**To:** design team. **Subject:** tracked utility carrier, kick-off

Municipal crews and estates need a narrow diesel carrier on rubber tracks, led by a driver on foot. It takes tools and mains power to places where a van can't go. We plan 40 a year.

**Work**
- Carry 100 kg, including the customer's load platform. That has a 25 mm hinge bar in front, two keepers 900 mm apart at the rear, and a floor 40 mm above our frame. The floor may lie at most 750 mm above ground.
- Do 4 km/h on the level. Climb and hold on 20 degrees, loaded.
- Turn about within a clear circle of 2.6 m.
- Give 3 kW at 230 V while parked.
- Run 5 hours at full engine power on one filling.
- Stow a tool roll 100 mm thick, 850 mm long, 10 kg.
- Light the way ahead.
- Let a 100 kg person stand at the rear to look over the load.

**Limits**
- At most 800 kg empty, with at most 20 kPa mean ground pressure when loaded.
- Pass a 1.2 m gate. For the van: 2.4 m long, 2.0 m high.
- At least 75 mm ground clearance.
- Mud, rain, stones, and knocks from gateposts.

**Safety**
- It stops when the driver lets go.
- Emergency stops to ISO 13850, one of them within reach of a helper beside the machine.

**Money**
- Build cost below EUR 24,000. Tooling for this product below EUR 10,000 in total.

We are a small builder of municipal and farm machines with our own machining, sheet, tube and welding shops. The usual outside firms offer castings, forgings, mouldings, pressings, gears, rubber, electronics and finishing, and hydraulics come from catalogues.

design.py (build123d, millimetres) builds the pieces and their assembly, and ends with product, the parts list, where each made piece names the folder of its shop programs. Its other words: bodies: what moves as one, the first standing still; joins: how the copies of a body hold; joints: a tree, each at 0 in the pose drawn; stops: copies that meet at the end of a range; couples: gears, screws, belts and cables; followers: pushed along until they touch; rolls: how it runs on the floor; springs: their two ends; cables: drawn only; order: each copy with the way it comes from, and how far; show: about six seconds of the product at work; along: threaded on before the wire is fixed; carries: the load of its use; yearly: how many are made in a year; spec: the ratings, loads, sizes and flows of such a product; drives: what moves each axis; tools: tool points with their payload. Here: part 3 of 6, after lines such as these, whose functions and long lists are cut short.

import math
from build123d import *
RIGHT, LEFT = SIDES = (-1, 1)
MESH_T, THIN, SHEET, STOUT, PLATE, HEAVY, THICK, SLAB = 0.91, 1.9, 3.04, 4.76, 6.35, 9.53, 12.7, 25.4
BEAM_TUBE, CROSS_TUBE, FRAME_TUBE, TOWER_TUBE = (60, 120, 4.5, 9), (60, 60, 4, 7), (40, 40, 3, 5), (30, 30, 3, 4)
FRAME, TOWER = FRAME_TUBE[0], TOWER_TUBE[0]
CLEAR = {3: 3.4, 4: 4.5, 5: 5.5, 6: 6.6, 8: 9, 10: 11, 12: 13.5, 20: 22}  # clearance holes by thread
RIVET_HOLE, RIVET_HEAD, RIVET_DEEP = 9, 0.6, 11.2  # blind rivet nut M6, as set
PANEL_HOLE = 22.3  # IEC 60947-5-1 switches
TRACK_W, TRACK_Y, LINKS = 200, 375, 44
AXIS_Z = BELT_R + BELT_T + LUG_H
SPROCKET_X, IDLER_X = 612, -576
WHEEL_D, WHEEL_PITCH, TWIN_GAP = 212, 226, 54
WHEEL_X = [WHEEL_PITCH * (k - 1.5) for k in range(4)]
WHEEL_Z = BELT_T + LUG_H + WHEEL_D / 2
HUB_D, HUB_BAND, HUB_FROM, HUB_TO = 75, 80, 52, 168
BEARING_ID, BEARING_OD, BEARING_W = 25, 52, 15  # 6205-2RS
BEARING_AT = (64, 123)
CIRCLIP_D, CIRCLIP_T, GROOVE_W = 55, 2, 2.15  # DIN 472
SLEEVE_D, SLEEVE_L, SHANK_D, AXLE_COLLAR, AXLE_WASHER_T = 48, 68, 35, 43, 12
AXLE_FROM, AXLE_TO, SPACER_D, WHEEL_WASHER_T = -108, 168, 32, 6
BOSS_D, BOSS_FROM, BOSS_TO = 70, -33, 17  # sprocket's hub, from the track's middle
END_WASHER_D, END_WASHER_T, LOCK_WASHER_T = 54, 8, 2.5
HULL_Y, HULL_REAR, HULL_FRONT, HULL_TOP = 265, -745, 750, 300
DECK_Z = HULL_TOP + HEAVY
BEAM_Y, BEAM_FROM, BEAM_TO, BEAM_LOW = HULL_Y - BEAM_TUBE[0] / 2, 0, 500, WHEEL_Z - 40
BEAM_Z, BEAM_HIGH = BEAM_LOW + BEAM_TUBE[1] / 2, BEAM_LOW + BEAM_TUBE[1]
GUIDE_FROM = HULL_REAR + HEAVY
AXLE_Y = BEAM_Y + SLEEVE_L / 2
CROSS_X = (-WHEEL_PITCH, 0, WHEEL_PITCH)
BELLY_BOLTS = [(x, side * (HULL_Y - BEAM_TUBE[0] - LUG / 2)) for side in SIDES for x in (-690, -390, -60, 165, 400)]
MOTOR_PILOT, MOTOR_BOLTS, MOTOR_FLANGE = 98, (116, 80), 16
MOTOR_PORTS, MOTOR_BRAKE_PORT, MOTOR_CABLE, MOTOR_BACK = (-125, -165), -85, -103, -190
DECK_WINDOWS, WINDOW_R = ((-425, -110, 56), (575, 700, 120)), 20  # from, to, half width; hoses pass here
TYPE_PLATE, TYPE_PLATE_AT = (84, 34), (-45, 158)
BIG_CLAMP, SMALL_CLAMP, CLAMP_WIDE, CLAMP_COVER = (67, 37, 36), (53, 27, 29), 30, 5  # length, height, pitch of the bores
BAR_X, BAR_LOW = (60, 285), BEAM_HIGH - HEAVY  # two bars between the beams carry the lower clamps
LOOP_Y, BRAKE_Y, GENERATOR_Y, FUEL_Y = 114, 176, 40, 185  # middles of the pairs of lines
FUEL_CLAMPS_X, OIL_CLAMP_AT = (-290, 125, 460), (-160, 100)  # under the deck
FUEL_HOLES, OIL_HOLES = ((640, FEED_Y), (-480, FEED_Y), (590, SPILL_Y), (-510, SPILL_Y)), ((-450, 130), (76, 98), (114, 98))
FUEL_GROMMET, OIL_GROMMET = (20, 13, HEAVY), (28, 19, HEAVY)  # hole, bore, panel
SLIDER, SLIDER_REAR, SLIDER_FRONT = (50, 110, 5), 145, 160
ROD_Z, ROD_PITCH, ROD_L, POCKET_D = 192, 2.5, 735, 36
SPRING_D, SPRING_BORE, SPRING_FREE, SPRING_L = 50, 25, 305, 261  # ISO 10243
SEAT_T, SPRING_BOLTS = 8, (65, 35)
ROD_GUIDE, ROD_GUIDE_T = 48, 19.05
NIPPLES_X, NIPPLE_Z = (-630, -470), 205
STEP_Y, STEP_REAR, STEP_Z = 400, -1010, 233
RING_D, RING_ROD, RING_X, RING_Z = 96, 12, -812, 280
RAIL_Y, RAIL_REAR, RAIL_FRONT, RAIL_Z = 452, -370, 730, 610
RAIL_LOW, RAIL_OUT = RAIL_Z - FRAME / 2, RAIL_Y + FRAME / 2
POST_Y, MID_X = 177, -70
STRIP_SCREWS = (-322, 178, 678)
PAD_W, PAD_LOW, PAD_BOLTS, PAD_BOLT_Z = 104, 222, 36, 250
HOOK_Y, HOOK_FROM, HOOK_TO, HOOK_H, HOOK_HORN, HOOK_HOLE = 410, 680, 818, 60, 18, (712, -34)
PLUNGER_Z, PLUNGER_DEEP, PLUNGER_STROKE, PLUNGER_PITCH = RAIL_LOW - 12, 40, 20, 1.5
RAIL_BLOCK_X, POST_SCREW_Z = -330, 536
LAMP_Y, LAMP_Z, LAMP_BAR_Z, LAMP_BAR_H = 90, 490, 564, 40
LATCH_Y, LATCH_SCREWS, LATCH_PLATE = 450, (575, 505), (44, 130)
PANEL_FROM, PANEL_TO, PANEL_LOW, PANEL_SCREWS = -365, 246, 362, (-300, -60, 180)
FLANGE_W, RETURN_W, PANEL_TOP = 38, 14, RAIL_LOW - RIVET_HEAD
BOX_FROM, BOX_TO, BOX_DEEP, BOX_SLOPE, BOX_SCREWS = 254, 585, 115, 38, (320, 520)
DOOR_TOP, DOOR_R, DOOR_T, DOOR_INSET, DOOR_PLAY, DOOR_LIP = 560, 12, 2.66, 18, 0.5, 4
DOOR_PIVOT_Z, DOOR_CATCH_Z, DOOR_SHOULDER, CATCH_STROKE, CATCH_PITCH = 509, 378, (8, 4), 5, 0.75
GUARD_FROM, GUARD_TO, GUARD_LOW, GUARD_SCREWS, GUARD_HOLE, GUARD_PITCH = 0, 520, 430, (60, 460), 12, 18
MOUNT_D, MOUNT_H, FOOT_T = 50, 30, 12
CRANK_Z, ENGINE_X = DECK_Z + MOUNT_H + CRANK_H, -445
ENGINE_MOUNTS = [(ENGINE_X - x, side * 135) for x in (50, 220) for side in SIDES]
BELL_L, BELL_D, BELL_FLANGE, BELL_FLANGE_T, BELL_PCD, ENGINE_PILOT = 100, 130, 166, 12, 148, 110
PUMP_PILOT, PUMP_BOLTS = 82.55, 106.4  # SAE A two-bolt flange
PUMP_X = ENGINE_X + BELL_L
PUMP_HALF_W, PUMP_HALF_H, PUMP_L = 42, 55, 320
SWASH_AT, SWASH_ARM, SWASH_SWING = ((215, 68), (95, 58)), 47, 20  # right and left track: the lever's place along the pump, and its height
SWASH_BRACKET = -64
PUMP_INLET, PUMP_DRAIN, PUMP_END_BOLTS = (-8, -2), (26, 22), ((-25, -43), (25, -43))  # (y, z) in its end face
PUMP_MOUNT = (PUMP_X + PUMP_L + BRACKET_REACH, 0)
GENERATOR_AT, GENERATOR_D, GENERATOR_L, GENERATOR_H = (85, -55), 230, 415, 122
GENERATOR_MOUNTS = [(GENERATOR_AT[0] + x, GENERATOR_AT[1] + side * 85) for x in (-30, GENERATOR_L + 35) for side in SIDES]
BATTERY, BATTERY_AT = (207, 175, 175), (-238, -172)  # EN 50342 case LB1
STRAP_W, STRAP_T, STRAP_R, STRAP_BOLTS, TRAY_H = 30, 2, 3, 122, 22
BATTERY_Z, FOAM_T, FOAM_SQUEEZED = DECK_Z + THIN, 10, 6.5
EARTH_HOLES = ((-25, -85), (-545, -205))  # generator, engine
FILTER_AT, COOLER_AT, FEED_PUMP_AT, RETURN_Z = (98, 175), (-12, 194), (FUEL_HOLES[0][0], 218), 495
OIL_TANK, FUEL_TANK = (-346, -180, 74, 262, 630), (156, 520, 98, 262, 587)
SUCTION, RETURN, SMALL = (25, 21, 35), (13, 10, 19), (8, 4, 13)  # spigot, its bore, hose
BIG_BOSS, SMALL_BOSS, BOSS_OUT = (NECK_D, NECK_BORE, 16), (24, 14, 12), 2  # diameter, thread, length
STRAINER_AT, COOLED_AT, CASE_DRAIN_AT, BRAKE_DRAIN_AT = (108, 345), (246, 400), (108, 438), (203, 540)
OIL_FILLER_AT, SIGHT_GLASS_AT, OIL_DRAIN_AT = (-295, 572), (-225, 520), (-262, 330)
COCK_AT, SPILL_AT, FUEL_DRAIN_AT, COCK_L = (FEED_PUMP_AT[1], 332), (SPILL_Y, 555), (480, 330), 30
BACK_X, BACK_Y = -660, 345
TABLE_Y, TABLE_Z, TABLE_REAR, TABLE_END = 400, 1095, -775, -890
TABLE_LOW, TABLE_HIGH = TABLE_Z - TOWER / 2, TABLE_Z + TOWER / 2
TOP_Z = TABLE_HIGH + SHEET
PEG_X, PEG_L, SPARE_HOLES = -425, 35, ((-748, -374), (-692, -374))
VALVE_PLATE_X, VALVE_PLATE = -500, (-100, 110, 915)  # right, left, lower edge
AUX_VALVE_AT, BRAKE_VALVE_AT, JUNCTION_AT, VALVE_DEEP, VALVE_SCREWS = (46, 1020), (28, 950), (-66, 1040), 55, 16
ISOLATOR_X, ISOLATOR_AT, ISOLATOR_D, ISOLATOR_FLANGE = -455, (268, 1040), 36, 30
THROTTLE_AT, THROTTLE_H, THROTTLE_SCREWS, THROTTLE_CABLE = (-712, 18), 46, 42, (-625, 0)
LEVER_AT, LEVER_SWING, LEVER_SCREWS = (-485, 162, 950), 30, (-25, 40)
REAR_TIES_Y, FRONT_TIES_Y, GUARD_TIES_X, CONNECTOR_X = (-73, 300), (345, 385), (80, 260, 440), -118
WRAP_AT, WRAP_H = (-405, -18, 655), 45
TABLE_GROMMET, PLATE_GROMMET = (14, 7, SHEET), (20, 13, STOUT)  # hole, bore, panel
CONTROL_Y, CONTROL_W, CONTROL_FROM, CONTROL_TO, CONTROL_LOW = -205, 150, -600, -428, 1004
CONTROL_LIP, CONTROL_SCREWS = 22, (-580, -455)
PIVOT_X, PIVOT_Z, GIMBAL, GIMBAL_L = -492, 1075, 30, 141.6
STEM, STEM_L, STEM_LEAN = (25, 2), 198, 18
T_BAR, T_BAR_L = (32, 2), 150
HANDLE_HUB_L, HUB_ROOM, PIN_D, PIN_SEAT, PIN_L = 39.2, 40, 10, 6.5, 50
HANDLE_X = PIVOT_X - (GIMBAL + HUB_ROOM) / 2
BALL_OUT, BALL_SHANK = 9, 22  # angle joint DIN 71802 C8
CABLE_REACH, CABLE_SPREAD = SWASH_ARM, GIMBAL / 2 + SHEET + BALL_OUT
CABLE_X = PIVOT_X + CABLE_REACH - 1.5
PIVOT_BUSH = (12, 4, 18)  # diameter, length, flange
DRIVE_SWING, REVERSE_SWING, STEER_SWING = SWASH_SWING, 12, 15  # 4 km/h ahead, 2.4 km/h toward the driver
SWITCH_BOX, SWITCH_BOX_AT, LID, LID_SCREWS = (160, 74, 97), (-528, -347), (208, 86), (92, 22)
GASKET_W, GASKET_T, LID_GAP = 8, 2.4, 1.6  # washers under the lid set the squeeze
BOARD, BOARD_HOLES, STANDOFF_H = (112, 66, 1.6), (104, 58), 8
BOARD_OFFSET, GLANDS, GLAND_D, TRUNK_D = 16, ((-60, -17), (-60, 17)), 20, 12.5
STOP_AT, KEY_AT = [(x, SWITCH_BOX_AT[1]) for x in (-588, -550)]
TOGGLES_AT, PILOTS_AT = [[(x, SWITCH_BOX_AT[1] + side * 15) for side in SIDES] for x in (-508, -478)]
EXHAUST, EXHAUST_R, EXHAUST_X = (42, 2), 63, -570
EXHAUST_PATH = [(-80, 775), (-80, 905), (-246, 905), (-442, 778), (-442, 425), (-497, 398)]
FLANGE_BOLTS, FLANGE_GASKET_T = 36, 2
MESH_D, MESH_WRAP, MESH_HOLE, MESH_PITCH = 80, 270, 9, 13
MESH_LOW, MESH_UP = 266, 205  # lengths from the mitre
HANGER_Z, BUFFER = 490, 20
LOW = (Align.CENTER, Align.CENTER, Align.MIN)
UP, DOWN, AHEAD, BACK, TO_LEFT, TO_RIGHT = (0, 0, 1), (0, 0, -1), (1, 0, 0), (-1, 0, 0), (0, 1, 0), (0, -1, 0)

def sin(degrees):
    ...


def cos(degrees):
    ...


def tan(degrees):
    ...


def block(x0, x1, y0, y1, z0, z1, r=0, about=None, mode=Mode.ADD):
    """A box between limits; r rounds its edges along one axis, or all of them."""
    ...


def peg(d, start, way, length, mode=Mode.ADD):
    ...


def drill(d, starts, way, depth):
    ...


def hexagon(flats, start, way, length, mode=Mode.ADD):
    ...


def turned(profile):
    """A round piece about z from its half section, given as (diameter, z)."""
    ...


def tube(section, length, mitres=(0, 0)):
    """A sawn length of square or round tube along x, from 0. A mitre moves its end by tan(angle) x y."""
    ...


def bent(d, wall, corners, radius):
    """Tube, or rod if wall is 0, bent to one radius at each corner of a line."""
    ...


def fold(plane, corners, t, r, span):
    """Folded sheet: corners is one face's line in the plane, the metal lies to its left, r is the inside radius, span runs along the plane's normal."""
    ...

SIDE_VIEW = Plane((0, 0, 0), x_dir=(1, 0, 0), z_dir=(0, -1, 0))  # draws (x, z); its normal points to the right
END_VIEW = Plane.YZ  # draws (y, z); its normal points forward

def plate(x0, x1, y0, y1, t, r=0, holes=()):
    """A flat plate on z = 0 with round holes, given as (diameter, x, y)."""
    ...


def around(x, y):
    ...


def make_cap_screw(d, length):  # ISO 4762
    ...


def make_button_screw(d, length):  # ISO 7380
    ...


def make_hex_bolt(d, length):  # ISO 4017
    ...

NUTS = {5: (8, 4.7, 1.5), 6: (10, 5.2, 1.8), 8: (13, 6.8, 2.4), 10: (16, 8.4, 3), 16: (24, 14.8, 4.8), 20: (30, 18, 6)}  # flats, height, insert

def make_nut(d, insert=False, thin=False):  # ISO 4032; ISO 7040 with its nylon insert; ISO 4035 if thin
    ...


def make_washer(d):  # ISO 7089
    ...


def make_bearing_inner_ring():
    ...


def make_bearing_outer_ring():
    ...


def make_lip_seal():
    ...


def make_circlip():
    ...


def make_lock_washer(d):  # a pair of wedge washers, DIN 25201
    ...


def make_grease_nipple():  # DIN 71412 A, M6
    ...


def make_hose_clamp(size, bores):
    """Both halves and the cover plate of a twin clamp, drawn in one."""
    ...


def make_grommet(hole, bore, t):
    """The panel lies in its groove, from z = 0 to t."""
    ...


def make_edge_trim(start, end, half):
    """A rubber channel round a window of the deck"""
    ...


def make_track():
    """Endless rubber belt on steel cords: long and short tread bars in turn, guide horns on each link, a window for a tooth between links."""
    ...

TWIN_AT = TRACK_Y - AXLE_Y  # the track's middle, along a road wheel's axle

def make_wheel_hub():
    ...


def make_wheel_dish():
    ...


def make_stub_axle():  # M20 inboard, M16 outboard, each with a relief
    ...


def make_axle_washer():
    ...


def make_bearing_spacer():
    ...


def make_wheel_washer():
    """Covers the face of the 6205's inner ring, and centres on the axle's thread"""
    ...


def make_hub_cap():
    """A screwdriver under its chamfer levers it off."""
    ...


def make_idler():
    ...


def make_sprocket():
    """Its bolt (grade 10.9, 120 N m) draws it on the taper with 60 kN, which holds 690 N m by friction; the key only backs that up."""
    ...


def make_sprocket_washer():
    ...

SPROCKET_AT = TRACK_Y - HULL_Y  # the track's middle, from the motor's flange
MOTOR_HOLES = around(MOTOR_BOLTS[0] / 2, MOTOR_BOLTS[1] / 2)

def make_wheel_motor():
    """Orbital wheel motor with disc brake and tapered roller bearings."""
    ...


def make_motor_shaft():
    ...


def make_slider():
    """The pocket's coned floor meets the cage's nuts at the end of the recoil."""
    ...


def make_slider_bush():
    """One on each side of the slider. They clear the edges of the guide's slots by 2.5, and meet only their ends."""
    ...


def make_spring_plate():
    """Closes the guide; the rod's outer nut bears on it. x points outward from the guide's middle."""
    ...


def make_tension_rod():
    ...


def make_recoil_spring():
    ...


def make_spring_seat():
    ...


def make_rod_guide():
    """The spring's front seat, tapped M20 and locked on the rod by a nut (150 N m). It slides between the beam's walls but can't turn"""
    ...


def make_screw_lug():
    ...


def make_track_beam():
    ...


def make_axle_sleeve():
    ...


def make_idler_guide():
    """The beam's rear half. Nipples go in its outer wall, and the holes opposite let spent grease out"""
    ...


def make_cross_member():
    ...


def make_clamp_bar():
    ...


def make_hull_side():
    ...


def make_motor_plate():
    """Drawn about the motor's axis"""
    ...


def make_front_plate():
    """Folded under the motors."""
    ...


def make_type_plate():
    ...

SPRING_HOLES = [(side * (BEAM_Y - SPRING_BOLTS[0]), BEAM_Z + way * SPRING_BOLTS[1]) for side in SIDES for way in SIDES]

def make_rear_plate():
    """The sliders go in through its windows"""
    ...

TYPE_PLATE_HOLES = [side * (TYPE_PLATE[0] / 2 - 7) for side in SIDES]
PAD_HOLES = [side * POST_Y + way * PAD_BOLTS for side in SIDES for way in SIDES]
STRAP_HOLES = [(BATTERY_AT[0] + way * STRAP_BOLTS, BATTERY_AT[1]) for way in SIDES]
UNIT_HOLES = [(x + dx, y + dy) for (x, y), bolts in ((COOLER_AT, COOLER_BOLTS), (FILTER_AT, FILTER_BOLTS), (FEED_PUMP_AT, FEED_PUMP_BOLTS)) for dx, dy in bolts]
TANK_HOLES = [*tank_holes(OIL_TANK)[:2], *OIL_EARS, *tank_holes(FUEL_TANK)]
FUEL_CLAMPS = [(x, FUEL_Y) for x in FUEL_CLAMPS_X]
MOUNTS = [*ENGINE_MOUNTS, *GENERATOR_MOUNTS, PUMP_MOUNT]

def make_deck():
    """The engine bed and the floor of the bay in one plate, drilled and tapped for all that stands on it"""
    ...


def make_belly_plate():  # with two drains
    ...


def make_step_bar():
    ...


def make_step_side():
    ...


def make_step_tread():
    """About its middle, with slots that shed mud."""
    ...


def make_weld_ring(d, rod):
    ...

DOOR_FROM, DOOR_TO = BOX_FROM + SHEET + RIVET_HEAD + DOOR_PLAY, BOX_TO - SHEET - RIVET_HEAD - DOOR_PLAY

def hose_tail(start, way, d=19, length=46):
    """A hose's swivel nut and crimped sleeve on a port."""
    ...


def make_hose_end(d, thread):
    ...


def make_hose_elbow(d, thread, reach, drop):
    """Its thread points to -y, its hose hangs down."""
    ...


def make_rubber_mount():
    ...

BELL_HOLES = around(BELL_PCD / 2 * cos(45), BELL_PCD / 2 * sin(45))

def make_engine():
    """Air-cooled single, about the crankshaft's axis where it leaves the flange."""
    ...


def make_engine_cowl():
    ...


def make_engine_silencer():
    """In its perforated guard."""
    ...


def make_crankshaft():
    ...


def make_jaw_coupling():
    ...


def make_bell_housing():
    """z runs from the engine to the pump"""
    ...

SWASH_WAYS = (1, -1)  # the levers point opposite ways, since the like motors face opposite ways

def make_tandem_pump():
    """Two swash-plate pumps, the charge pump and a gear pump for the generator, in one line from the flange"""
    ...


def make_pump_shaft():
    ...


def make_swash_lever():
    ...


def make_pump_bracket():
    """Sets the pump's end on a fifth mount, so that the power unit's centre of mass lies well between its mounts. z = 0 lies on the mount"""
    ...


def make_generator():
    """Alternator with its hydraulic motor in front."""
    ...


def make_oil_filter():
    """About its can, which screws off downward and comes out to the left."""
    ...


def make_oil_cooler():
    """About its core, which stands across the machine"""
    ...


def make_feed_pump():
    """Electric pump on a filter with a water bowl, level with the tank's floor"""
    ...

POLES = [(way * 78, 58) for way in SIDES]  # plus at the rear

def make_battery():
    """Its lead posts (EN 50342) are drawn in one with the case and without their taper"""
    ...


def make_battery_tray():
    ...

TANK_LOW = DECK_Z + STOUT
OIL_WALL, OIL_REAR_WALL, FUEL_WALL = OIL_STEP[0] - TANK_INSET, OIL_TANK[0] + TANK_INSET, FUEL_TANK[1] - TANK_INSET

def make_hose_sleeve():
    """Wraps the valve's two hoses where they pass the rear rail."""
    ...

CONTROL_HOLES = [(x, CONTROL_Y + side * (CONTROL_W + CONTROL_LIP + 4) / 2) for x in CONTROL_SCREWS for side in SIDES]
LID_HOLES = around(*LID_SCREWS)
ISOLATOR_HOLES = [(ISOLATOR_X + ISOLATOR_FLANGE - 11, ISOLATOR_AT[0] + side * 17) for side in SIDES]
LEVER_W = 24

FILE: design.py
# ---------------------------------------------------------------- T-handle: pushing drives, leaning steers
def make_control_box():
    """y = 0 is its middle."""
    a, b = CONTROL_W / 2, CONTROL_W / 2 + CONTROL_LIP
    with BuildPart() as box:
        add(fold(END_VIEW, [(-b, TOP_Z), (-a, TOP_Z), (-a, CONTROL_LOW), (a, CONTROL_LOW), (a, TOP_Z), (b, TOP_Z)], SHEET, 3, (CONTROL_FROM, CONTROL_TO - SHEET)))
        drill(PIVOT_BUSH[0], [(PIVOT_X, -a, PIVOT_Z)], TO_LEFT, CONTROL_W)
        drill(CLEAR[6], [(x, y - CONTROL_Y, TOP_Z) for x, y in CONTROL_HOLES], UP, SHEET)
        drill(CLEAR[8], [(CABLE_X, side * CABLE_SPREAD, CONTROL_LOW) for side in SIDES], UP, SHEET)
    return box.part


def make_control_box_front():
    return plate(-CONTROL_W / 2, CONTROL_W / 2, CONTROL_LOW, TOP_Z - 4, SHEET, 5)


GATE_Z, STEM_WAY = TOP_Z + SHEET, Vector(-sin(STEM_LEAN), 0, cos(STEM_LEAN))


def stem_reach(pose, way):
    """How far the stem reaches that way within the gate's thickness; pose is (forward, to the left)."""
    arm, along = (v.rotate(Axis.X, -pose[1]).rotate(Axis.Y, pose[0]) for v in (Vector(HANDLE_X - PIVOT_X, 0, 0), STEM_WAY))
    hub, slope = Vector(PIVOT_X, 0, PIVOT_Z) + arm, along.dot(way) / along.Z
    return hub.dot(way) + max(slope * (z - hub.Z) for z in (GATE_Z, GATE_Z + SHEET)) + STEM[0] / 2 * math.hypot(1, slope)


def gate_corners():
    """The window's left half, from the front. Each edge touches the stem in the two poses between which a pump or the steering is at its limit."""
    steering = CABLE_SPREAD / CABLE_REACH * sin(STEER_SWING)
    ahead, astern = (math.degrees(math.asin(sin(swing) - steering)) for swing in (DRIVE_SWING, REVERSE_SWING))  # the drive that is left at full steer
    poses = [(DRIVE_SWING, 0), (ahead, STEER_SWING), (0, STEER_SWING), (-astern, STEER_SWING), (-REVERSE_SWING, 0)]
    middles = [Vector(*[(stem_reach(pose, Vector(way)) - stem_reach(pose, -Vector(way))) / 2 for way in (AHEAD, TO_LEFT)]) for pose in poses]
    ways = [Vector(TO_RIGHT), Vector(AHEAD), *[(middles[b] - middles[a]).cross(Vector(UP)).normalized() for a, b in ((0, 1), (2, 3), (3, 4))], Vector(BACK), Vector(TO_RIGHT)]
    edges = [(way, 1 if way.Y == -1 else max(stem_reach(pose, way) for pose in poses)) for way in ways]
    return [((p * b.Y - q * a.Y) / a.cross(b).Z, (q * a.X - p * b.X) / a.cross(b).Z) for (a, p), (b, q) in zip(edges, edges[1:])]


def make_gate_half():
    """Two of these close round the stem. Their window stops it on all sides, before a pump reaches its own stop."""
    with BuildPart() as gate:
        add(plate(CONTROL_FROM, CONTROL_TO, 0, CONTROL_W / 2 + CONTROL_LIP, SHEET, 2, [(CLEAR[6], x, y - CONTROL_Y) for x, y in CONTROL_HOLES if y > CONTROL_Y]))
        with BuildSketch():
            Polygon(*gate_corners(), align=None)
        extrude(amount=SHEET, mode=Mode.SUBTRACT)
    return gate.part


def make_pivot_bush():
    """Its flange lies on z = 0 and takes the gimbal's thrust"""
    d, length, flange = PIVOT_BUSH
    return turned([(PIN_D + 0.05, 1), (flange, 1), (flange, 0), (d, 0), (d, 1 - length), (PIN_D + 0.05, 1 - length)])


def make_gimbal_bar():
    with BuildPart() as bar:
        Box(GIMBAL_L, GIMBAL, GIMBAL)
        for side in SIDES:
            drill(PIN_D, [(side * GIMBAL_L / 2, 0, 0)], (-side, 0, 0), PIN_SEAT)
            drill(8, [(side * GIMBAL_L / 2, 0, 0)], (-side, 0, 0), PIN_SEAT + 18)
        drill(PIN_D, [(0, -GIMBAL / 2, 0)], TO_LEFT, PIN_L - HUB_ROOM)
        drill(8, [(0, -GIMBAL / 2, 0)], TO_LEFT, GIMBAL)
    return bar.part


def make_shoulder_screw(length):  # ISO 7379, 10 x M8
    with BuildPart() as screw:
        add(turned([(0, -length - 13), (8, -length - 13), (8, -length), (PIN_D - 0.03, -length), (PIN_D - 0.03, 0), (16, 0), (16, 7), (0, 7)]))
        hexagon(5, (0, 0, 7), DOWN, 4, Mode.SUBTRACT)
    return screw.part


def make_handle_hub():
    with BuildPart() as hub:
        Box(HANDLE_HUB_L, GIMBAL, GIMBAL)
        drill(PIN_D + 0.03, [(-HANDLE_HUB_L / 2, 0, 0)], AHEAD, HANDLE_HUB_L)
    return hub.part


STEM_FOOT = GIMBAL / 2 / cos(STEM_LEAN)


def make_handle_stem():
    return tube(STEM, STEM_L - STEM_FOOT, (-STEM_LEAN, 0))


def make_handle_bar():
    with BuildPart() as bar:
        add(Pos(-T_BAR_L / 2, 0, 0) * tube(T_BAR, T_BAR_L))
        drill(STEM[0], [(0, 0, 0)], DOWN, T_BAR[0])
    return bar.part


def make_cable_arm():
    """Seen from the right, about the gimbal's axis: it runs from the hub's flank under the bar."""
    hub, notch, low = -GIMBAL / 2 - 4, -26, -40
    with BuildPart() as arm:
        with BuildSketch() as outline:
            Polygon((hub - 22, 10), (hub - 22, -22), (hub - 4, low), (CABLE_REACH - 16, low), (CABLE_REACH + 7, -8), (CABLE_REACH + 7, 8), (CABLE_REACH - 10, 8),
                    (-hub, notch), (hub, notch), (hub, 10), align=None)
            fillet(outline.vertices(), 3)
            with Locations((CABLE_REACH, 0)):
                Circle(CLEAR[5] / 2, mode=Mode.SUBTRACT)
        extrude(amount=SHEET)
    return arm.part


def make_cable_joint():
    """Its stud points to -z and its socket to x; the socket swivels on the ball, but is drawn in one with it"""
    with BuildPart() as joint:
        add(turned([(0, -10.2), (5, -10.2), (5, 0), (8, 0), (8, 2), (5, 2), (5, BALL_OUT), (0, BALL_OUT)]))
        with Locations((0, 0, BALL_OUT)):
            Sphere(6.4)
        peg(8, (0, 0, BALL_OUT), AHEAD, BALL_SHANK)
    return joint.part


FERRULE_L = 34


def make_cable_ferrule():
    """Two nuts hold it in its wall, and set the pump's neutral."""
    return turned([(3.4, 14), (8, 14), (8, -14), (11, -14), (11, -FERRULE_L), (3.4, -FERRULE_L)])


# ---------------------------------------------------------------- bought controls
def lever_lug(angle, radius, width, y0, y1):
    """A stop pin that a lever of that width meets when it leans so far forward; the sign of width says on which side."""
    across = width / 2 + math.copysign(3, width)
    peg(6, (radius * sin(angle) + across * cos(angle), y0, radius * cos(angle) - across * sin(angle)), TO_LEFT, y1 - y0)


THROTTLE_LEAN, THROTTLE_SWING = -32, 60


def make_throttle():
    """About its pivot."""
    with BuildPart() as body:
        peg(62, (0, -18, 0), TO_LEFT, 36)
        block(-22, 22, -18, 18, -THROTTLE_H, 0)
        block(-12, 12, -THROTTLE_SCREWS - 9, THROTTLE_SCREWS + 9, -THROTTLE_H, 4 - THROTTLE_H, 4, Axis.Z)
        peg(10, (0, -18, 0), TO_RIGHT, 7)
        peg(22, (0, -24.4, 0), TO_RIGHT, 4)
        lever_lug(THROTTLE_LEAN, 25, -9, -24, -18)
        lever_lug(THROTTLE_LEAN + THROTTLE_SWING, 25, 9, -24, -18)
        peg(12, (0, 8, 0), (sin(30), 0, cos(30)), 48)  # friction screw
        drill(CLEAR[6], [(0, way * THROTTLE_SCREWS, -THROTTLE_H) for way in SIDES], UP, 4)
    return body.part


def make_throttle_lever():
    with BuildPart() as lever:
        peg(30, (0, -18.2, 0), TO_RIGHT, 6)
        block(-4.5, 4.5, -24.2, -18.2, 0, 112)
        with Locations((0, -21.2, 118)):
            Sphere(11)
        drill(10.1, [(0, -18, 0)], TO_RIGHT, 7)
    return lever.part


LEVER_UNDER, LEVER_ARM, LEVER_BRACKET = TABLE_HIGH - LEVER_AT[2], 72, -85


def make_lever_quadrant():
    """Of the parking brake's ratchet lever, about its pivot."""
    with BuildPart() as quadrant:
        with BuildSketch(SIDE_VIEW.offset(-22)):
            Polygon((-45, LEVER_UNDER), (-45, 0), (LEVER_ARM - 20, LEVER_BRACKET), (LEVER_ARM + 10, LEVER_BRACKET), (60, 20), (60, LEVER_UNDER), align=None)
        extrude(amount=5, dir=TO_RIGHT)
        block(-45, 60, 17, 44, LEVER_UNDER - 9, LEVER_UNDER)
        block(LEVER_ARM - 12, LEVER_ARM + 10, -16, 22, LEVER_BRACKET, LEVER_BRACKET + 5)
        peg(26, (0, 5.2, 0), TO_LEFT, 12)
        peg(12, (0, -6, 0), TO_LEFT, 12)
        hexagon(18, (0, -5.2, 0), TO_RIGHT, 7)
        lever_lug(0, 110, LEVER_W, -5, 17)
        drill(6, [(x, 32, LEVER_UNDER) for x in LEVER_SCREWS], DOWN, 9)
        drill(3, [(LEVER_ARM, side * 8, LEVER_BRACKET) for side in SIDES], UP, 5)
    return quadrant.part


def make_hand_lever():
    with BuildPart() as lever:
        block(-LEVER_W / 2, LEVER_W / 2, -5, 5, -14, 225, 4, Axis.Y)
        block(0, LEVER_ARM + 5, -5, 5, -8, 8, 4, Axis.Y)
        peg(8, (LEVER_ARM, -11, 0), TO_LEFT, 22)
        block(-19, 17, -14, 14, 214, 342, 9)
        for k in range(5):  # finger ribs
            block(10, 23, -11, 11, 222 + 25 * k, 231 + 25 * k, 3)
        peg(13, (0, 0, 340), UP, 14)
        drill(12.1, [(0, -5, 0)], TO_LEFT, 10)
    return lever.part


LEVER_SWITCH = (LEVER_W / 2 + 17, -5, 65)  # where its lead leaves


def make_lever_switch():
    """On the quadrant."""
    x, y, z = LEVER_SWITCH
    with BuildPart() as switch:
        block(x - 12, x + 12, y, 17, z - 14, z + 14, 2, Axis.Y)
        peg(6, (x, 0, z), BACK, x - LEVER_W / 2)
    return switch.part


VALVE_FACE = VALVE_PLATE_X + STOUT
VALVE_HOLES = [(y, z + way * VALVE_SCREWS) for y, z in (AUX_VALVE_AT, BRAKE_VALVE_AT) for way in SIDES]
JUNCTION_HOLES = [(JUNCTION_AT[0], JUNCTION_AT[1] + way * VALVE_SCREWS) for way in SIDES]
AUX_VALVE_W, BRAKE_VALVE_W, LOOM_HOLE = 66, 50, (-10, 1066)
BYPASS_PORT, DRAIN_PORT = 19, -14  # the valves' tank ports, in their backs
BYPASS_AT, DRAIN_AT = (AUX_VALVE_AT[0] + BYPASS_PORT, AUX_VALVE_AT[1]), (BRAKE_VALVE_AT[0] + DRAIN_PORT, BRAKE_VALVE_AT[1])

def make_valve_plate():
    right, left, low = VALVE_PLATE
    return plate(right, left, low, TABLE_HIGH, STOUT, 3, [(CLEAR[6], *p) for p in VALVE_HOLES + JUNCTION_HOLES] + [(PLATE_GROMMET[0], *LOOM_HOLE), (17, *JUNCTION_AT), (28, *BYPASS_AT), (21, *DRAIN_AT)])


def valve_block(width):
    """Its back lies on x = 0."""
    block(0, VALVE_DEEP, -width / 2, width / 2, -27, 27, 3)
    drill(6, [(0, 0, way * VALVE_SCREWS) for way in SIDES], AHEAD, 12)


def make_generator_valve():
    with BuildPart() as valve:
        valve_block(AUX_VALVE_W)
        peg(38, (VALVE_DEEP / 2, 0, 27), UP, 40)  # solenoid
        drill(18, [(0, BYPASS_PORT, 0)], AHEAD, 12)
        for side in SIDES:
            drill(18, [(VALVE_DEEP / 2, side * AUX_VALVE_W / 2, 0)], (0, -side, 0), 12)
    return valve.part


def make_brake_valve():
    with BuildPart() as valve:
        valve_block(BRAKE_VALVE_W)
        peg(32, (VALVE_DEEP, 0, 0), AHEAD, 26)  # solenoid
        drill(12, [(0, DRAIN_PORT, 0)], AHEAD, 12)
        drill(12, [(VALVE_DEEP / 2, BRAKE_VALVE_W / 2, 0)], TO_RIGHT, 12)
        for side in SIDES:
            hose_tail((VALVE_DEEP - 14, 11 * side, -27), DOWN, 10, 30)
    return valve.part


def make_junction_box():
    """Sealed splice box with keyed sockets."""
    with BuildPart() as box:
        block(-40, 0, -28, 28, -38, 38, 6, Axis.X)
        peg(16, (0, 0, 0), AHEAD, 20)  # gland of the bay loom
        drill(6, [(0, 0, way * VALVE_SCREWS) for way in SIDES], BACK, 12)
    return box.part


def make_isolator_bracket():
    y, z = ISOLATOR_AT
    with BuildPart() as bracket:
        add(fold(SIDE_VIEW, [(ISOLATOR_X + ISOLATOR_FLANGE, TABLE_HIGH), (ISOLATOR_X, TABLE_HIGH), (ISOLATOR_X, z - 32)], SHEET, 3, (-y - 28, 28 - y)))
        drill(ISOLATOR_D + 0.5, [(ISOLATOR_X, y, z)], AHEAD, SHEET)
        drill(CLEAR[6], [(*p, TABLE_HIGH) for p in ISOLATOR_HOLES], DOWN, SHEET)
    return bracket.part


KEY_FOOT = [(12, 18), (12, 10), (16, 10), (16, 6), (0, 6)]  # the key's bayonet, locked


def make_isolator():
    """The panel's rear face lies on z = 0."""
    with BuildPart() as switch:
        add(turned([(0, -44), (34, -44), (34, -12), (ISOLATOR_D, -12), (ISOLATOR_D, SHEET), (46, SHEET), (46, 8), (24, 12), (24, 18), *KEY_FOOT]))
        for side in SIDES:
            peg(10, (10 * side, 0, -44), DOWN, 14)
    return switch.part


def make_isolator_key():
    with BuildPart() as key:
        add(turned([*KEY_FOOT[::-1], (28, 18), (28, 26), (0, 26)]))
        block(-8, 8, -34, 18, 24, 48, 6)
    return key.part


def make_panel_nut(d):
    with BuildPart() as nut:
        hexagon(d + 4, (0, 0, 0), UP, 4)
        Hole(d / 2)
    return nut.part


def panel_head():
    """Collar and M22 barrel of a panel switch; the panel's front lies on z = 0."""
    add(turned([(0, -14), (22, -14), (22, 0), (29.5, 0), (29.5, 8), (27, 10), (0, 10)]))


def make_stop_button():
    with BuildPart() as body:
        panel_head()
    return body.part


def make_stop_button_head():
    with BuildPart() as head:
        add(turned([(0, 10), (20, 10), (20, 16), (30, 17), (30, 38), (0, 38)]))
        fillet(head.edges().sort_by(Axis.Z)[-1], 5)
    return head.part


def make_key_switch():
    with BuildPart() as switch:
        panel_head()
        peg(18, (0, 0, 10), UP, 2)
        block(-4, 4, -1, 1, 12, 18)
        block(-11, 11, -1, 1, 14, 29, 6, Axis.Y)
        with Locations(Location((11.5, 0, 24), (0, 12, 0))):  # key ring
            Torus(12, 0.8)
    return switch.part


def make_contact_block():
    """Screws on a switch's barrel from behind."""
    with BuildPart() as contacts:
        peg(29, (0, 0, 0), DOWN, 12)
        block(-14, 14, -18, 18, -40, -12, 2, Axis.Z)
        drill(22, [(0, 0, 0)], DOWN, 12)
    return contacts.part


def make_toggle_switch():
    """The panel's rear face lies on z = 0."""
    with BuildPart() as switch:
        block(-13, 13, -8, 8, -20, 0, 2, Axis.Z)
        add(turned([(0, 0), (12, 0), (12, 11), (4, 11), (6, 27), (0, 28)]))
    return switch.part


def make_pilot_lamp():
    return turned([(0, -26), (10, -26), (10, -14), (12, -14), (12, 0), (16, 0), (15, 3), (8, 5), (0, 5)])


def make_cord_switch():
    """The panel's rear face lies on z = 0."""
    with BuildPart() as switch:
        block(-15, 15, -15, 15, -44, 0, 3, Axis.Z)
        add(turned([(0, 0), (12, 0), (12, 12), (6, 12), (6, 26), (0, 26)]))
    return switch.part


# ---------------------------------------------------------------- switch box and relay board
SWITCH_BOX_LOW = TOP_Z - SWITCH_BOX[2]
BOX_MOUTH = [size - 2 * THIN for size in SWITCH_BOX[:2]]
BOARD_POSTS = [(BOARD_OFFSET + x, y) for x, y in around(BOARD_HOLES[0] / 2, BOARD_HOLES[1] / 2)]


def make_switch_box():
    """It hangs by its rim in a window of the table; z = 0 is its underside."""
    a, w, h = SWITCH_BOX[0] / 2, BOX_MOUTH[1] / 2, SWITCH_BOX[2]
    with BuildPart() as box:
        add(fold(SIDE_VIEW, [(-a, h), (-a, 0), (a, 0), (a, h)], THIN, 2, (-w, w)))
        drill(GLAND_D + 0.3, [(x, y, 0) for x, y in GLANDS], UP, THIN)
        drill(4.2, [(x, y, 0) for x, y in BOARD_POSTS], UP, THIN)
        drill(3, [(BOARD_OFFSET, 0, 0)], UP, THIN)  # lets condensate out
    return box.part


def make_switch_box_side():
    with BuildPart() as side:
        add(plate(-SWITCH_BOX[0] / 2, SWITCH_BOX[0] / 2, 0, SWITCH_BOX[2], THIN))
        fillet(side.edges().filter_by(Axis.Z).group_by(Axis.Y)[0], 3.5)
    return side.part


def lid_plate(holes=()):
    return plate(-LID[0] / 2, LID[0] / 2, -LID[1] / 2, LID[1] / 2, SHEET, 5, [*[(CLEAR[6], *p) for p in LID_HOLES], *holes])


def make_switch_box_rim():
    with BuildPart() as rim:
        add(lid_plate())
        Box(*BOX_MOUTH, SHEET, align=LOW, mode=Mode.SUBTRACT)
    return rim.part


def make_switch_lid():
    """Carries the switches. Four screws free it from above, and it lifts aside on its leads to give fuses and plugs to the hand."""
    holes = [(PANEL_HOLE, *p) for p in (STOP_AT, KEY_AT)] + [(12.2, *p) for p in (*TOGGLES_AT, *PILOTS_AT)]
    return lid_plate([(d, x - SWITCH_BOX_AT[0], y - SWITCH_BOX_AT[1]) for d, x, y in holes])


def make_lid_gasket():
    with BuildPart() as gasket:
        Box(*[size + 2 * GASKET_W - 0.4 for size in BOX_MOUTH], GASKET_T, align=LOW)
        Box(*BOX_MOUTH, GASKET_T, align=LOW, mode=Mode.SUBTRACT)
    return gasket.part


def make_standoff():
    return turned([(3, 0), (4.2, 0), (4.2, STANDOFF_H), (3, STANDOFF_H)])


def make_relay_board():
    l, w, t = BOARD
    return plate(-l / 2, l / 2, -w / 2, w / 2, t, 0, [(3.2, *p) for p in around(BOARD_HOLES[0] / 2, BOARD_HOLES[1] / 2)])


def make_cable_gland():
    with BuildPart() as gland:
        add(turned([(0, 9), (GLAND_D, 9), (GLAND_D, 0), (23, 0), (23, -20), (17, -26), (0, -26)]))
        hexagon(24, (0, 0, 0), DOWN, 5)
        Hole(TRUNK_D / 2)
    return gland.part


# ---------------------------------------------------------------- exhaust
EXHAUST_LINE = [(0, y, z) for y, z in EXHAUST_PATH]
KNEE = Vector(EXHAUST_X, *EXHAUST_PATH[3])  # where the two guards meet
SLOPE = (Vector(EXHAUST_X, *EXHAUST_PATH[2]) - KNEE).normalized()
MESH_MITRE = (180 - SLOPE.get_angle(Vector(DOWN))) / 2
HANGER_X, HANGER_SCREW_Z = BACK_X + TOWER / 2 + RIVET_HEAD + BUFFER, HANGER_Z + 24


def make_exhaust_pipe():
    return bent(*EXHAUST, EXHAUST_LINE, EXHAUST_R)


def exhaust_flange(bore, t):
    return plate(-FLANGE_BOLTS - 13, FLANGE_BOLTS + 13, -EXHAUST[0] / 2 - 9, EXHAUST[0] / 2 + 9, t, 14, [(bore, 0, 0)] + [(CLEAR[8], way * FLANGE_BOLTS, 0) for way in SIDES])


def make_exhaust_flange():
    return exhaust_flange(EXHAUST[0] + 0.4, PLATE)


def make_exhaust_gasket():
    return exhaust_flange(EXHAUST[0] - 2 * EXHAUST[1], FLANGE_GASKET_T)


def mesh_holes(length):
    """(angle from the guard's back, distance from the mitre's middle) of each square hole."""
    step = math.degrees(MESH_PITCH / (MESH_D / 2))
    columns = int(MESH_WRAP / step) - 1
    return [(a, z) for a in [(k - (columns - 1) / 2) * step for k in range(columns)] for z in range(length - MESH_PITCH, -MESH_D, -MESH_PITCH)
            if z > MESH_PITCH - MESH_D / 2 * cos(a) * tan(MESH_MITRE)]


def mesh_guard(length):
    """Perforated sheet rolled about z, open toward -x and mitred at z = 0."""
    r = MESH_D / 2
    hole = Solid.make_box(6, MESH_HOLE, MESH_HOLE, Plane((r - 4, -MESH_HOLE / 2, -MESH_HOLE / 2)))
    with BuildPart() as guard:
        with BuildSketch(Plane.XZ):
            with Locations((r - MESH_T, -r)):
                Rectangle(MESH_T, length + r, align=Align.MIN)
        revolve(axis=Axis.Z, revolution_arc=MESH_WRAP)
    with BuildPart() as mesh:
        add(guard.part, rotation=(0, 0, -MESH_WRAP / 2))
        split(bisect_by=Plane((0, 0, 0), z_dir=(tan(MESH_MITRE), 0, 1)))
        add([Location((0, 0, z), (0, 0, a)) * hole for a, z in mesh_holes(length)], mode=Mode.SUBTRACT)
    return mesh.part


def make_lower_guard():
    return mesh_guard(MESH_LOW)


def make_upper_guard():
    return mesh_guard(MESH_UP)


def make_guard_spacer():
    """Slips on the pipe from the guard's back"""
    with BuildPart() as spacer:
        with BuildSketch() as outline:
            Circle(MESH_D / 2 - MESH_T - 0.1)
            Circle(EXHAUST[0] / 2 + 0.1, mode=Mode.SUBTRACT)
            Rectangle(MESH_D, 2 * MESH_D, align=(Align.MAX, Align.CENTER), mode=Mode.SUBTRACT)
        extrude(amount=THIN)
    return spacer.part


def make_exhaust_buffer():
    """Lets the pipe shake with the engine"""
    return turned([(0, -18), (6, -18), (6, 0), (BUFFER, 0), (BUFFER, BUFFER), (6, BUFFER), (6, BUFFER - 6), (0, BUFFER - 6)])


def make_exhaust_hanger():
    """From the buffer on the back post to the pipe."""
    pipe = (EXHAUST_X - HANGER_X, EXHAUST_PATH[3][0] + BACK_Y)
    with BuildPart() as hanger:
        add(fold(SIDE_VIEW, [(0, 38), (0, 0), (30, 0)], SHEET, 3, (-14, 14)))
        with BuildSketch():
            Polygon((30, -14), (pipe[0] - 15, pipe[1]), (pipe[0] + 15, pipe[1]), (pipe[0] + 15, pipe[1] + 36), (50, 14), (30, 14), align=None)
            with Locations(pipe):
                Circle(EXHAUST[0] / 2 + 0.1, mode=Mode.SUBTRACT)
        extrude(amount=SHEET)
        drill(CLEAR[6], [(0, 0, HANGER_SCREW_Z - HANGER_Z)], AHEAD, SHEET)
    return hanger.part


# ---------------------------------------------------------------- where the pieces go
def at(origin, z=UP, x=None):
    """The place whose z axis, and x axis if given, point these ways."""
    return Location(Plane(origin, z_dir=z, x_dir=x) if x else Plane(origin, z_dir=z))


def outward(side, x, y, z):
    return at((x, side * y, z), (0, side, 0), AHEAD)


def upright(x, y, z, face=AHEAD):
    """Stands a tube on its end, with its own z toward face."""
    return at((x, y, z), face, UP)


def across(x):
    """Stands a plate that is drawn in (y, z) across the machine, from x forward."""
    return at((x, 0, 0), AHEAD, TO_LEFT)


def lengthwise(y):
    """Stands a plate that is drawn in (x, z) along the machine, from y to the right."""
    return at((0, y, 0), TO_RIGHT, AHEAD)


def placed(piece, places):
    return [place * piece for place in places]


def up(places, *heights):
    return [place * Pos(0, 0, z) for place in places for z in heights]


def standing(points, z, way=UP):
    return [at((x, y, z), way, AHEAD) for x, y in points]


def on_rods(x, way):
    return [at((x, side * BEAM_Y, ROD_Z), way) for side in SIDES]


def in_end(x, port, way=AHEAD):
    """On a tank's end wall."""
    return at((x, *port), way, UP)


def in_side(tank, port):
    """On a boss in a tank's outer wall."""
    return at((port[0], tank[3] + BOSS_OUT, port[1]), TO_LEFT, UP)


FLIP = Rot(180, 0, 0)
WHEELS = [outward(side, x, AXLE_Y, WHEEL_Z) for side in SIDES for x in WHEEL_X]
IDLERS = [outward(side, IDLER_X, AXLE_Y, AXIS_Z) for side in SIDES]
AXLES = WHEELS + IDLERS
MOTORS = [outward(side, SPROCKET_X, HULL_Y, AXIS_Z) for side in SIDES]
SPROCKETS = [at((SPROCKET_X, side * HULL_Y, AXIS_Z), (0, side, 0), UP) for side in SIDES]
SPRING_FROM = IDLER_X + SLIDER_FRONT + SEAT_T
SPRING_TO = SPRING_FROM + SPRING_L
CAGE_NUTS = on_rods(SPRING_FROM - SEAT_T, BACK) + on_rods(SPRING_TO + ROD_GUIDE_T, AHEAD)
OIL_CLAMPS = standing([(x, side * LOOP_Y) for x in BAR_X for side in SIDES] + [(BAR_X[1], GENERATOR_Y)], BAR_LOW, DOWN) + standing([OIL_CLAMP_AT], HULL_TOP, DOWN)
SMALL_CLAMPS = [at((x, side * BRAKE_Y, BAR_LOW), DOWN, (side, 0, 0)) for x in BAR_X for side in SIDES] + standing(FUEL_CLAMPS, HULL_TOP, DOWN)
STEP_X, STEP_A = (HULL_REAR + STEP_REAR) / 2, (HULL_REAR - STEP_REAR - TOWER) / 2
ENGINE, PUMP = Pos(ENGINE_X, 0, CRANK_Z), Pos(PUMP_X, 0, CRANK_Z)
PUMP_END = PUMP_X + PUMP_L
BRACKET_SEATS = [at((PUMP_END + PLATE, y, CRANK_Z + z), AHEAD) for y, z in PUMP_END_BOLTS] + [Pos(*PUMP_MOUNT, DECK_Z + MOUNT_H + PLATE)]
POLE_CLAMPS = [at((BATTERY_AT[0] + x, BATTERY_AT[1] + y, BATTERY_Z + BATTERY[2] + 4), UP, way) for (x, y), way in zip(POLES, (AHEAD, TO_LEFT))]
PLUNGERS = [at((HOOK_FROM, side * HOOK_Y, PLUNGER_Z), AHEAD, (0, side, 0)) for side in SIDES]
LAMPS = [Pos(RAIL_FRONT - FRAME / 2, side * LAMP_Y, LAMP_Z) for side in SIDES]
LATCH_X = RAIL_REAR - FRAME / 2 - STOUT
LATCHES = [Pos(LATCH_X, side * LATCH_Y, 0) for side in SIDES]
STRIP_PLACES = [at((x, side * RAIL_OUT, RAIL_Z), (0, side, 0)) for side in SIDES for x in STRIP_SCREWS]
PANEL_PLACES = standing([(x, -RAIL_Y) for x in PANEL_SCREWS + BOX_SCREWS] + [(x, RAIL_Y) for x in GUARD_SCREWS], RAIL_LOW, DOWN)
DOOR_PLACES = [at((x, DOOR_INSET - RAIL_OUT, DOOR_PIVOT_Z), way) for x, way in ((DOOR_FROM, BACK), (DOOR_TO, AHEAD))]
CATCH = at((BOX_TO, DOOR_INSET - RAIL_OUT, DOOR_CATCH_Z), AHEAD)
POST_PLACES = [at((RAIL_FRONT + FRAME / 2, side * POST_Y, POST_SCREW_Z), AHEAD) for side in SIDES]
BUFFER_PLACE = at((BACK_X + TOWER / 2, -BACK_Y, HANGER_SCREW_Z), AHEAD)
EARTHS = [at((*p, DECK_Z), UP, way) for p, way in zip(EARTH_HOLES, (AHEAD, BACK))]
CLAMP_X = (MID_X, RAIL_FRONT)
STRAINER, COCK = in_end(OIL_WALL + BOSS_OUT, STRAINER_AT), in_end(FUEL_WALL + BOSS_OUT, COCK_AT)
OIL_FILLER, SIGHT_GLASS = in_side(OIL_TANK, OIL_FILLER_AT), in_side(OIL_TANK, SIGHT_GLASS_AT)
DRAINS = [in_side(OIL_TANK, OIL_DRAIN_AT), in_side(FUEL_TANK, FUEL_DRAIN_AT)]
RETURN_SPIGOTS = [in_end(OIL_WALL, port) for port in (COOLED_AT, CASE_DRAIN_AT)]
SMALL_SPIGOTS = [in_end(OIL_REAR_WALL, BRAKE_DRAIN_AT, BACK), in_end(FUEL_WALL, SPILL_AT)]
SUCTION_WAY = Vector(0, STRAINER_AT[0] - PUMP_INLET[0], STRAINER_AT[1] - CRANK_Z - PUMP_INLET[1]).normalized()
PUMP_ELBOW = at((PUMP_END, PUMP_INLET[0], CRANK_Z + PUMP_INLET[1]), -SUCTION_WAY, SUCTION_WAY.cross(Vector(AHEAD)))
HANDLE = Vector(HANDLE_X, CONTROL_Y, PIVOT_Z)
T_BAR_PLACE = at(HANDLE + STEM_WAY * STEM_L, STEM_WAY, TO_LEFT)
BALLS = [at((PIVOT_X + CABLE_REACH, CONTROL_Y + side * (GIMBAL / 2 + SHEET), PIVOT_Z), (0, side, 0), DOWN) for side in SIDES]
SWASH_TIPS = [PUMP.position + (x + way * SWASH_ARM, 0, z + 3) for (x, z), way in zip(SWASH_AT, SWASH_WAYS)]
FERRULES = [Pos(CABLE_X, CONTROL_Y + side * CABLE_SPREAD, CONTROL_LOW) for side in SIDES] + [at(tip + (0, SWASH_BRACKET - SHEET, 0), TO_LEFT) for tip in SWASH_TIPS]
THROTTLE = Pos(*THROTTLE_AT, TOP_Z + THROTTLE_H)
VALVE_X = VALVE_FACE + VALVE_DEEP / 2
ELBOW, SMALL_ELBOW, INLET_ELBOW = (19, 18, 31, 105), (13, 12, 24, 76), (SUCTION[2], 33, 64, 70)  # hose, thread, reach, drop
SWITCH_BOX_PLACE = Pos(*SWITCH_BOX_AT, SWITCH_BOX_LOW)
BOARD_Z = SWITCH_BOX_LOW + STANDOFF_H
ISOLATOR = at((ISOLATOR_X, *ISOLATOR_AT), AHEAD, TO_LEFT)
SLOPE_BACK = Vector(0, -SLOPE.Z, SLOPE.Y)
LOWER_GUARD, UPPER_GUARD = at(KNEE - (0, 0, 1), DOWN, TO_RIGHT), at(KNEE, SLOPE, SLOPE_BACK)
FLANGE_SEATS = [Pos(EXHAUST_X + way * FLANGE_BOLTS, EXHAUST_PATH[0][0], EXHAUST_PATH[0][1] + PLATE) for way in SIDES]
PEG = at((PEG_X, -TABLE_Y - TOWER / 2, TABLE_Z), TO_RIGHT)
GUARD_BAR_Z = (GUARD_LOW + PANEL_TOP) / 2 + 2.5 * GUARD_PITCH  # the bar under the guard's top row of holes
CONNECTOR = at((CONNECTOR_X, RAIL_Y, RAIL_LOW - 16), AHEAD)

if __name__ == "__main__":
    assembly = Compound(children=[
        # chassis
        *placed(make_track_beam(), [Pos(BEAM_FROM, side * BEAM_Y, BEAM_Z) for side in SIDES]),  # Track beam
        *placed(make_axle_sleeve(), up(WHEELS, -SLEEVE_L)),  # Axle sleeve
        *placed(make_idler_guide(), [Pos(GUIDE_FROM, side * BEAM_Y, BEAM_Z) for side in SIDES]),  # Idler guide
        *placed(make_cross_member(), [at((x, BEAM_TUBE[0] / 2 - BEAM_Y, WHEEL_Z), UP, TO_LEFT) for x in CROSS_X]),  # Cross member
        *placed(make_clamp_bar(), [Pos(x, 0, BAR_LOW) for x in BAR_X]),  # Clamp bar
        *placed(make_hull_side(), [lengthwise(side * (HULL_Y - 12) + PLATE / 2) for side in SIDES]),  # Hull side
        *placed(make_motor_plate(), [Pos(SPROCKET_X, 0, AXIS_Z) * lengthwise(side * (HULL_Y - THICK / 2) + THICK / 2) for side in SIDES]),  # Motor plate
        Pos(0, 0, 0) * make_front_plate(),  # Front plate-1
        across(HULL_REAR) * make_rear_plate(),  # Rear plate-1
        Pos(0, 0, HULL_TOP) * make_deck(),  # Deck-1
        *placed(make_step_bar(), [Pos(STEP_X, 0, STEP_Z) * Rot(0, 0, turn) * Pos(TOWER / 2 - STEP_Y, -STEP_A, 0) for turn in (90, 270)]),  # Step bar
        *placed(make_step_side(), [Pos(STEP_X, 0, STEP_Z) * Rot(0, 0, turn) * Pos(-STEP_A, TOWER / 2 - STEP_Y, 0) for turn in (0, 180)]),  # Step side
        Pos(STEP_X, 0, STEP_Z + TOWER / 2) * make_step_tread(),  # Step tread-1
        *placed(make_weld_ring(RING_D, RING_ROD), [outward(side, RING_X, STEP_Y + RING_ROD / 2, RING_Z) for side in SIDES]),  # Lashing ring
        *placed(make_screw_lug(), standing(BELLY_BOLTS, BEAM_LOW) + [at((HULL_FRONT - PLATE, y, PAD_BOLT_Z), BACK, UP) for y in PAD_HOLES]),  # Screw lug
        Pos(0, 0, BEAM_LOW - SHEET) * make_belly_plate(),  # Belly plate-1
        *placed(make_hex_bolt(10, 16), standing(BELLY_BOLTS, BEAM_LOW - SHEET, DOWN)),  # Belly bolt
        Pos(0, *TYPE_PLATE_AT) * across(HULL_FRONT) * make_type_plate(),  # Type plate-1
        *placed(make_button_screw(4, 8), [at((HULL_FRONT + MESH_T, TYPE_PLATE_AT[0] + y, TYPE_PLATE_AT[1]), AHEAD) for y in TYPE_PLATE_HOLES]),  # Type plate screw
        # hose runs
        *placed(make_hose_clamp(BIG_CLAMP, (19, 19)), OIL_CLAMPS),  # Oil clamp
        *placed(make_hose_clamp(SMALL_CLAMP, (10, 6)), SMALL_CLAMPS[:4]),  # Brake clamp
        *placed(make_hose_clamp(SMALL_CLAMP, (13, 13)), SMALL_CLAMPS[4:]),  # Fuel clamp
        *placed(make_hex_bolt(8, 50), up(OIL_CLAMPS, BIG_CLAMP[1] + CLAMP_COVER)),  # Oil clamp bolt
        *placed(make_hex_bolt(8, 40), up(SMALL_CLAMPS, SMALL_CLAMP[1] + CLAMP_COVER)),  # Small clamp bolt
        *placed(make_grommet(*OIL_GROMMET), standing(OIL_HOLES, HULL_TOP)),  # Oil grommet
        *placed(make_grommet(*FUEL_GROMMET), standing(FUEL_HOLES, HULL_TOP)),  # Fuel grommet
        Pos(0, 0, HULL_TOP) * make_edge_trim(*DECK_WINDOWS[0]),  # Rear trim-1
        Pos(0, 0, HULL_TOP) * make_edge_trim(*DECK_WINDOWS[1]),  # Front trim-1
        at(WRAP_AT, UP, TO_LEFT) * make_hose_sleeve(),  # Hose sleeve-1
        # road wheels 1 to 8, then the idlers as 9 and 10
        *placed(make_stub_axle(), AXLES),  # Stub axle
        *placed(make_axle_washer(), up(AXLES, -SLEEVE_L - AXLE_WASHER_T)),  # Axle washer
        *placed(make_nut(20, True), [p * FLIP for p in up(AXLES, -SLEEVE_L - AXLE_WASHER_T)]),  # Axle nut
        *placed(make_wheel_hub(), WHEELS),  # Wheel hub
        *placed(make_wheel_dish(), [p * Pos(0, 0, TWIN_AT) * turn * Pos(0, 0, TWIN_GAP / 2) for p in WHEELS for turn in (FLIP, Rot(0, 0, 0))]),  # Wheel dish
        *placed(make_idler(), up(IDLERS, TWIN_AT)),  # Idler
        *placed(make_bearing_inner_ring(), up(AXLES, *BEARING_AT)),  # Bearing inner ring
        *placed(make_bearing_outer_ring(), up(AXLES, *BEARING_AT)),  # Bearing outer ring
        *placed(make_bearing_spacer(), up(AXLES, BEARING_AT[0] + BEARING_W)),  # Bearing spacer
        *placed(make_circlip(), up(AXLES, BEARING_AT[0] - CIRCLIP_T)),  # Circlip
        *placed(make_lip_seal(), up(AXLES, HUB_FROM)),  # Lip seal
        *placed(make_wheel_washer(), up(AXLES, BEARING_AT[1] + BEARING_W)),  # Wheel washer
        *placed(make_nut(16, True), up(AXLES, BEARING_AT[1] + BEARING_W + WHEEL_WASHER_T)),  # Wheel nut
        *placed(make_hub_cap(), up(AXLES, HUB_TO)),  # Hub cap
        # tensioners
        *placed(make_slider(), [Pos(IDLER_X, side * BEAM_Y, BEAM_Z) for side in SIDES]),  # Slider
        *placed(make_slider_bush(), up(IDLERS, -SLEEVE_L, (SLIDER[0] - SLEEVE_L) / 2)),  # Slider bush
        *placed(make_tension_rod(), on_rods(SPRING_TO + ROD_GUIDE_T + NUTS[20][1] + 4, AHEAD)),  # Tension rod
        *placed(make_spring_plate(), [at((HULL_REAR - THICK * (side == LEFT), side * BEAM_Y, BEAM_Z), (side, 0, 0), (0, side, 0)) for side in SIDES]),  # Spring plate
        *placed(make_cap_screw(8, 25), [at((HULL_REAR - THICK, *p), BACK) for p in SPRING_HOLES]),  # Spring plate bolt
        *placed(make_spring_seat(), on_rods(SPRING_FROM, BACK)),  # Spring seat
        *placed(make_rod_guide(), [at((SPRING_TO, side * BEAM_Y, ROD_Z), AHEAD, UP) for side in SIDES]),  # Rod guide
        *placed(make_recoil_spring(), on_rods(SPRING_FROM, AHEAD)),  # Recoil spring
        *placed(make_nut(20), CAGE_NUTS),  # Tension nut
        *placed(make_nut(20, thin=True), up(CAGE_NUTS[:2], NUTS[20][1])),  # Jam nut
        *placed(make_nut(20, True), on_rods(HULL_REAR - THICK, BACK)),  # Adjusting nut
        *placed(make_grease_nipple(), [outward(side, x, HULL_Y, NIPPLE_Z) for side in SIDES for x in NIPPLES_X]),  # Grease nipple
        # track drives
        *placed(make_wheel_motor(), MOTORS),  # Wheel motor
        *placed(make_motor_shaft(), SPROCKETS),  # Motor shaft
        *placed(make_cap_screw(12, 30), [p * Pos(x, y, MOTOR_FLANGE) for p in MOTORS for x, y in MOTOR_HOLES]),  # Motor bolt
        *placed(make_hose_end(19, 18), [p * at((-44, 0, z), BACK) for p in MOTORS for z in MOTOR_PORTS]),  # Motor hose end
        *placed(make_hose_end(10, 10), [p * at((-44, 0, MOTOR_BRAKE_PORT), BACK) for p in MOTORS]),  # Brake hose end
        *placed(make_sprocket(), up(SPROCKETS, SPROCKET_AT)),  # Sprocket
        *placed(make_sprocket_washer(), up(MOTORS, SPROCKET_AT + BOSS_TO)),  # Sprocket washer

        *placed(make_lock_washer(12), up(MOTORS, SPROCKET_AT + BOSS_TO + END_WASHER_T)),  # Lock washer
        *placed(make_hex_bolt(12, 35), up(MOTORS, SPROCKET_AT + BOSS_TO + END_WASHER_T + LOCK_WASHER_T)),  # Sprocket bolt
        *placed(make_track(), [Pos((SPROCKET_X + IDLER_X) / 2, side * TRACK_Y, AXIS_Z) for side in SIDES]),  # Track
        # power unit
        *placed(make_rubber_mount(), standing(MOUNTS, DECK_Z)),  # Rubber mount
        *placed(make_nut(10, True), standing(MOUNTS, HULL_TOP, DOWN)),  # Mount nut
        *placed(make_hex_bolt(10, 20), standing(ENGINE_MOUNTS + GENERATOR_MOUNTS, DECK_Z + MOUNT_H + FOOT_T)),  # Mount bolt
        ENGINE * make_engine(),  # Engine-1
        ENGINE * make_engine_cowl(),  # Engine cowl-1
        ENGINE * make_engine_silencer(),  # Engine silencer-1
        ENGINE * make_crankshaft(),  # Crankshaft-1
        ENGINE * make_jaw_coupling(),  # Jaw coupling-1
        ENGINE * across(0) * make_bell_housing(),  # Bell housing-1
        *placed(make_cap_screw(8, 25), [ENGINE * at((BELL_FLANGE_T, y, z), AHEAD) for y, z in BELL_HOLES]),  # Bell bolt
        PUMP * make_tandem_pump(),  # Tandem pump-1
        PUMP * make_pump_shaft(),  # Pump shaft-1
        *placed(make_swash_lever(), [PUMP * at((x, 0, z), UP, (way, 0, 0)) for (x, z), way in zip(SWASH_AT, SWASH_WAYS)]),  # Swash lever
        *placed(make_cap_screw(10, 30), [PUMP * at((FOOT_T, side * PUMP_BOLTS / 2, 0), AHEAD) for side in SIDES]),  # Pump bolt
        Pos(PUMP_END, 0, DECK_Z + MOUNT_H) * make_pump_bracket(),  # Pump bracket-1
        *placed(make_washer(10), BRACKET_SEATS),  # Bracket washer
        *placed(make_hex_bolt(10, 20), up(BRACKET_SEATS[:2], 2)),  # Bracket bolt
        BRACKET_SEATS[2] * Pos(0, 0, 2) * make_hex_bolt(10, 16),  # Pump mount bolt-1
        PUMP_ELBOW * make_hose_elbow(*INLET_ELBOW),  # Inlet elbow-1
        Pos(*GENERATOR_AT, DECK_Z + MOUNT_H) * make_generator(),  # Generator-1
        Pos(*FILTER_AT, DECK_Z) * make_oil_filter(),  # Oil filter-1
        Pos(*COOLER_AT, DECK_Z) * make_oil_cooler(),  # Oil cooler-1
        Pos(*FEED_PUMP_AT, DECK_Z) * make_feed_pump(),  # Feed pump-1
        *placed(make_hex_bolt(8, 16), standing(UNIT_HOLES, DECK_Z + 5) + standing(TANK_HOLES, TANK_LOW) + standing(STRAP_HOLES, BATTERY_Z + STRAP_T)),  # Deck bolt
        Pos(*BATTERY_AT, DECK_Z) * make_battery_tray(),  # Battery tray-1
        Pos(*BATTERY_AT, BATTERY_Z) * make_battery(),  # Battery-1
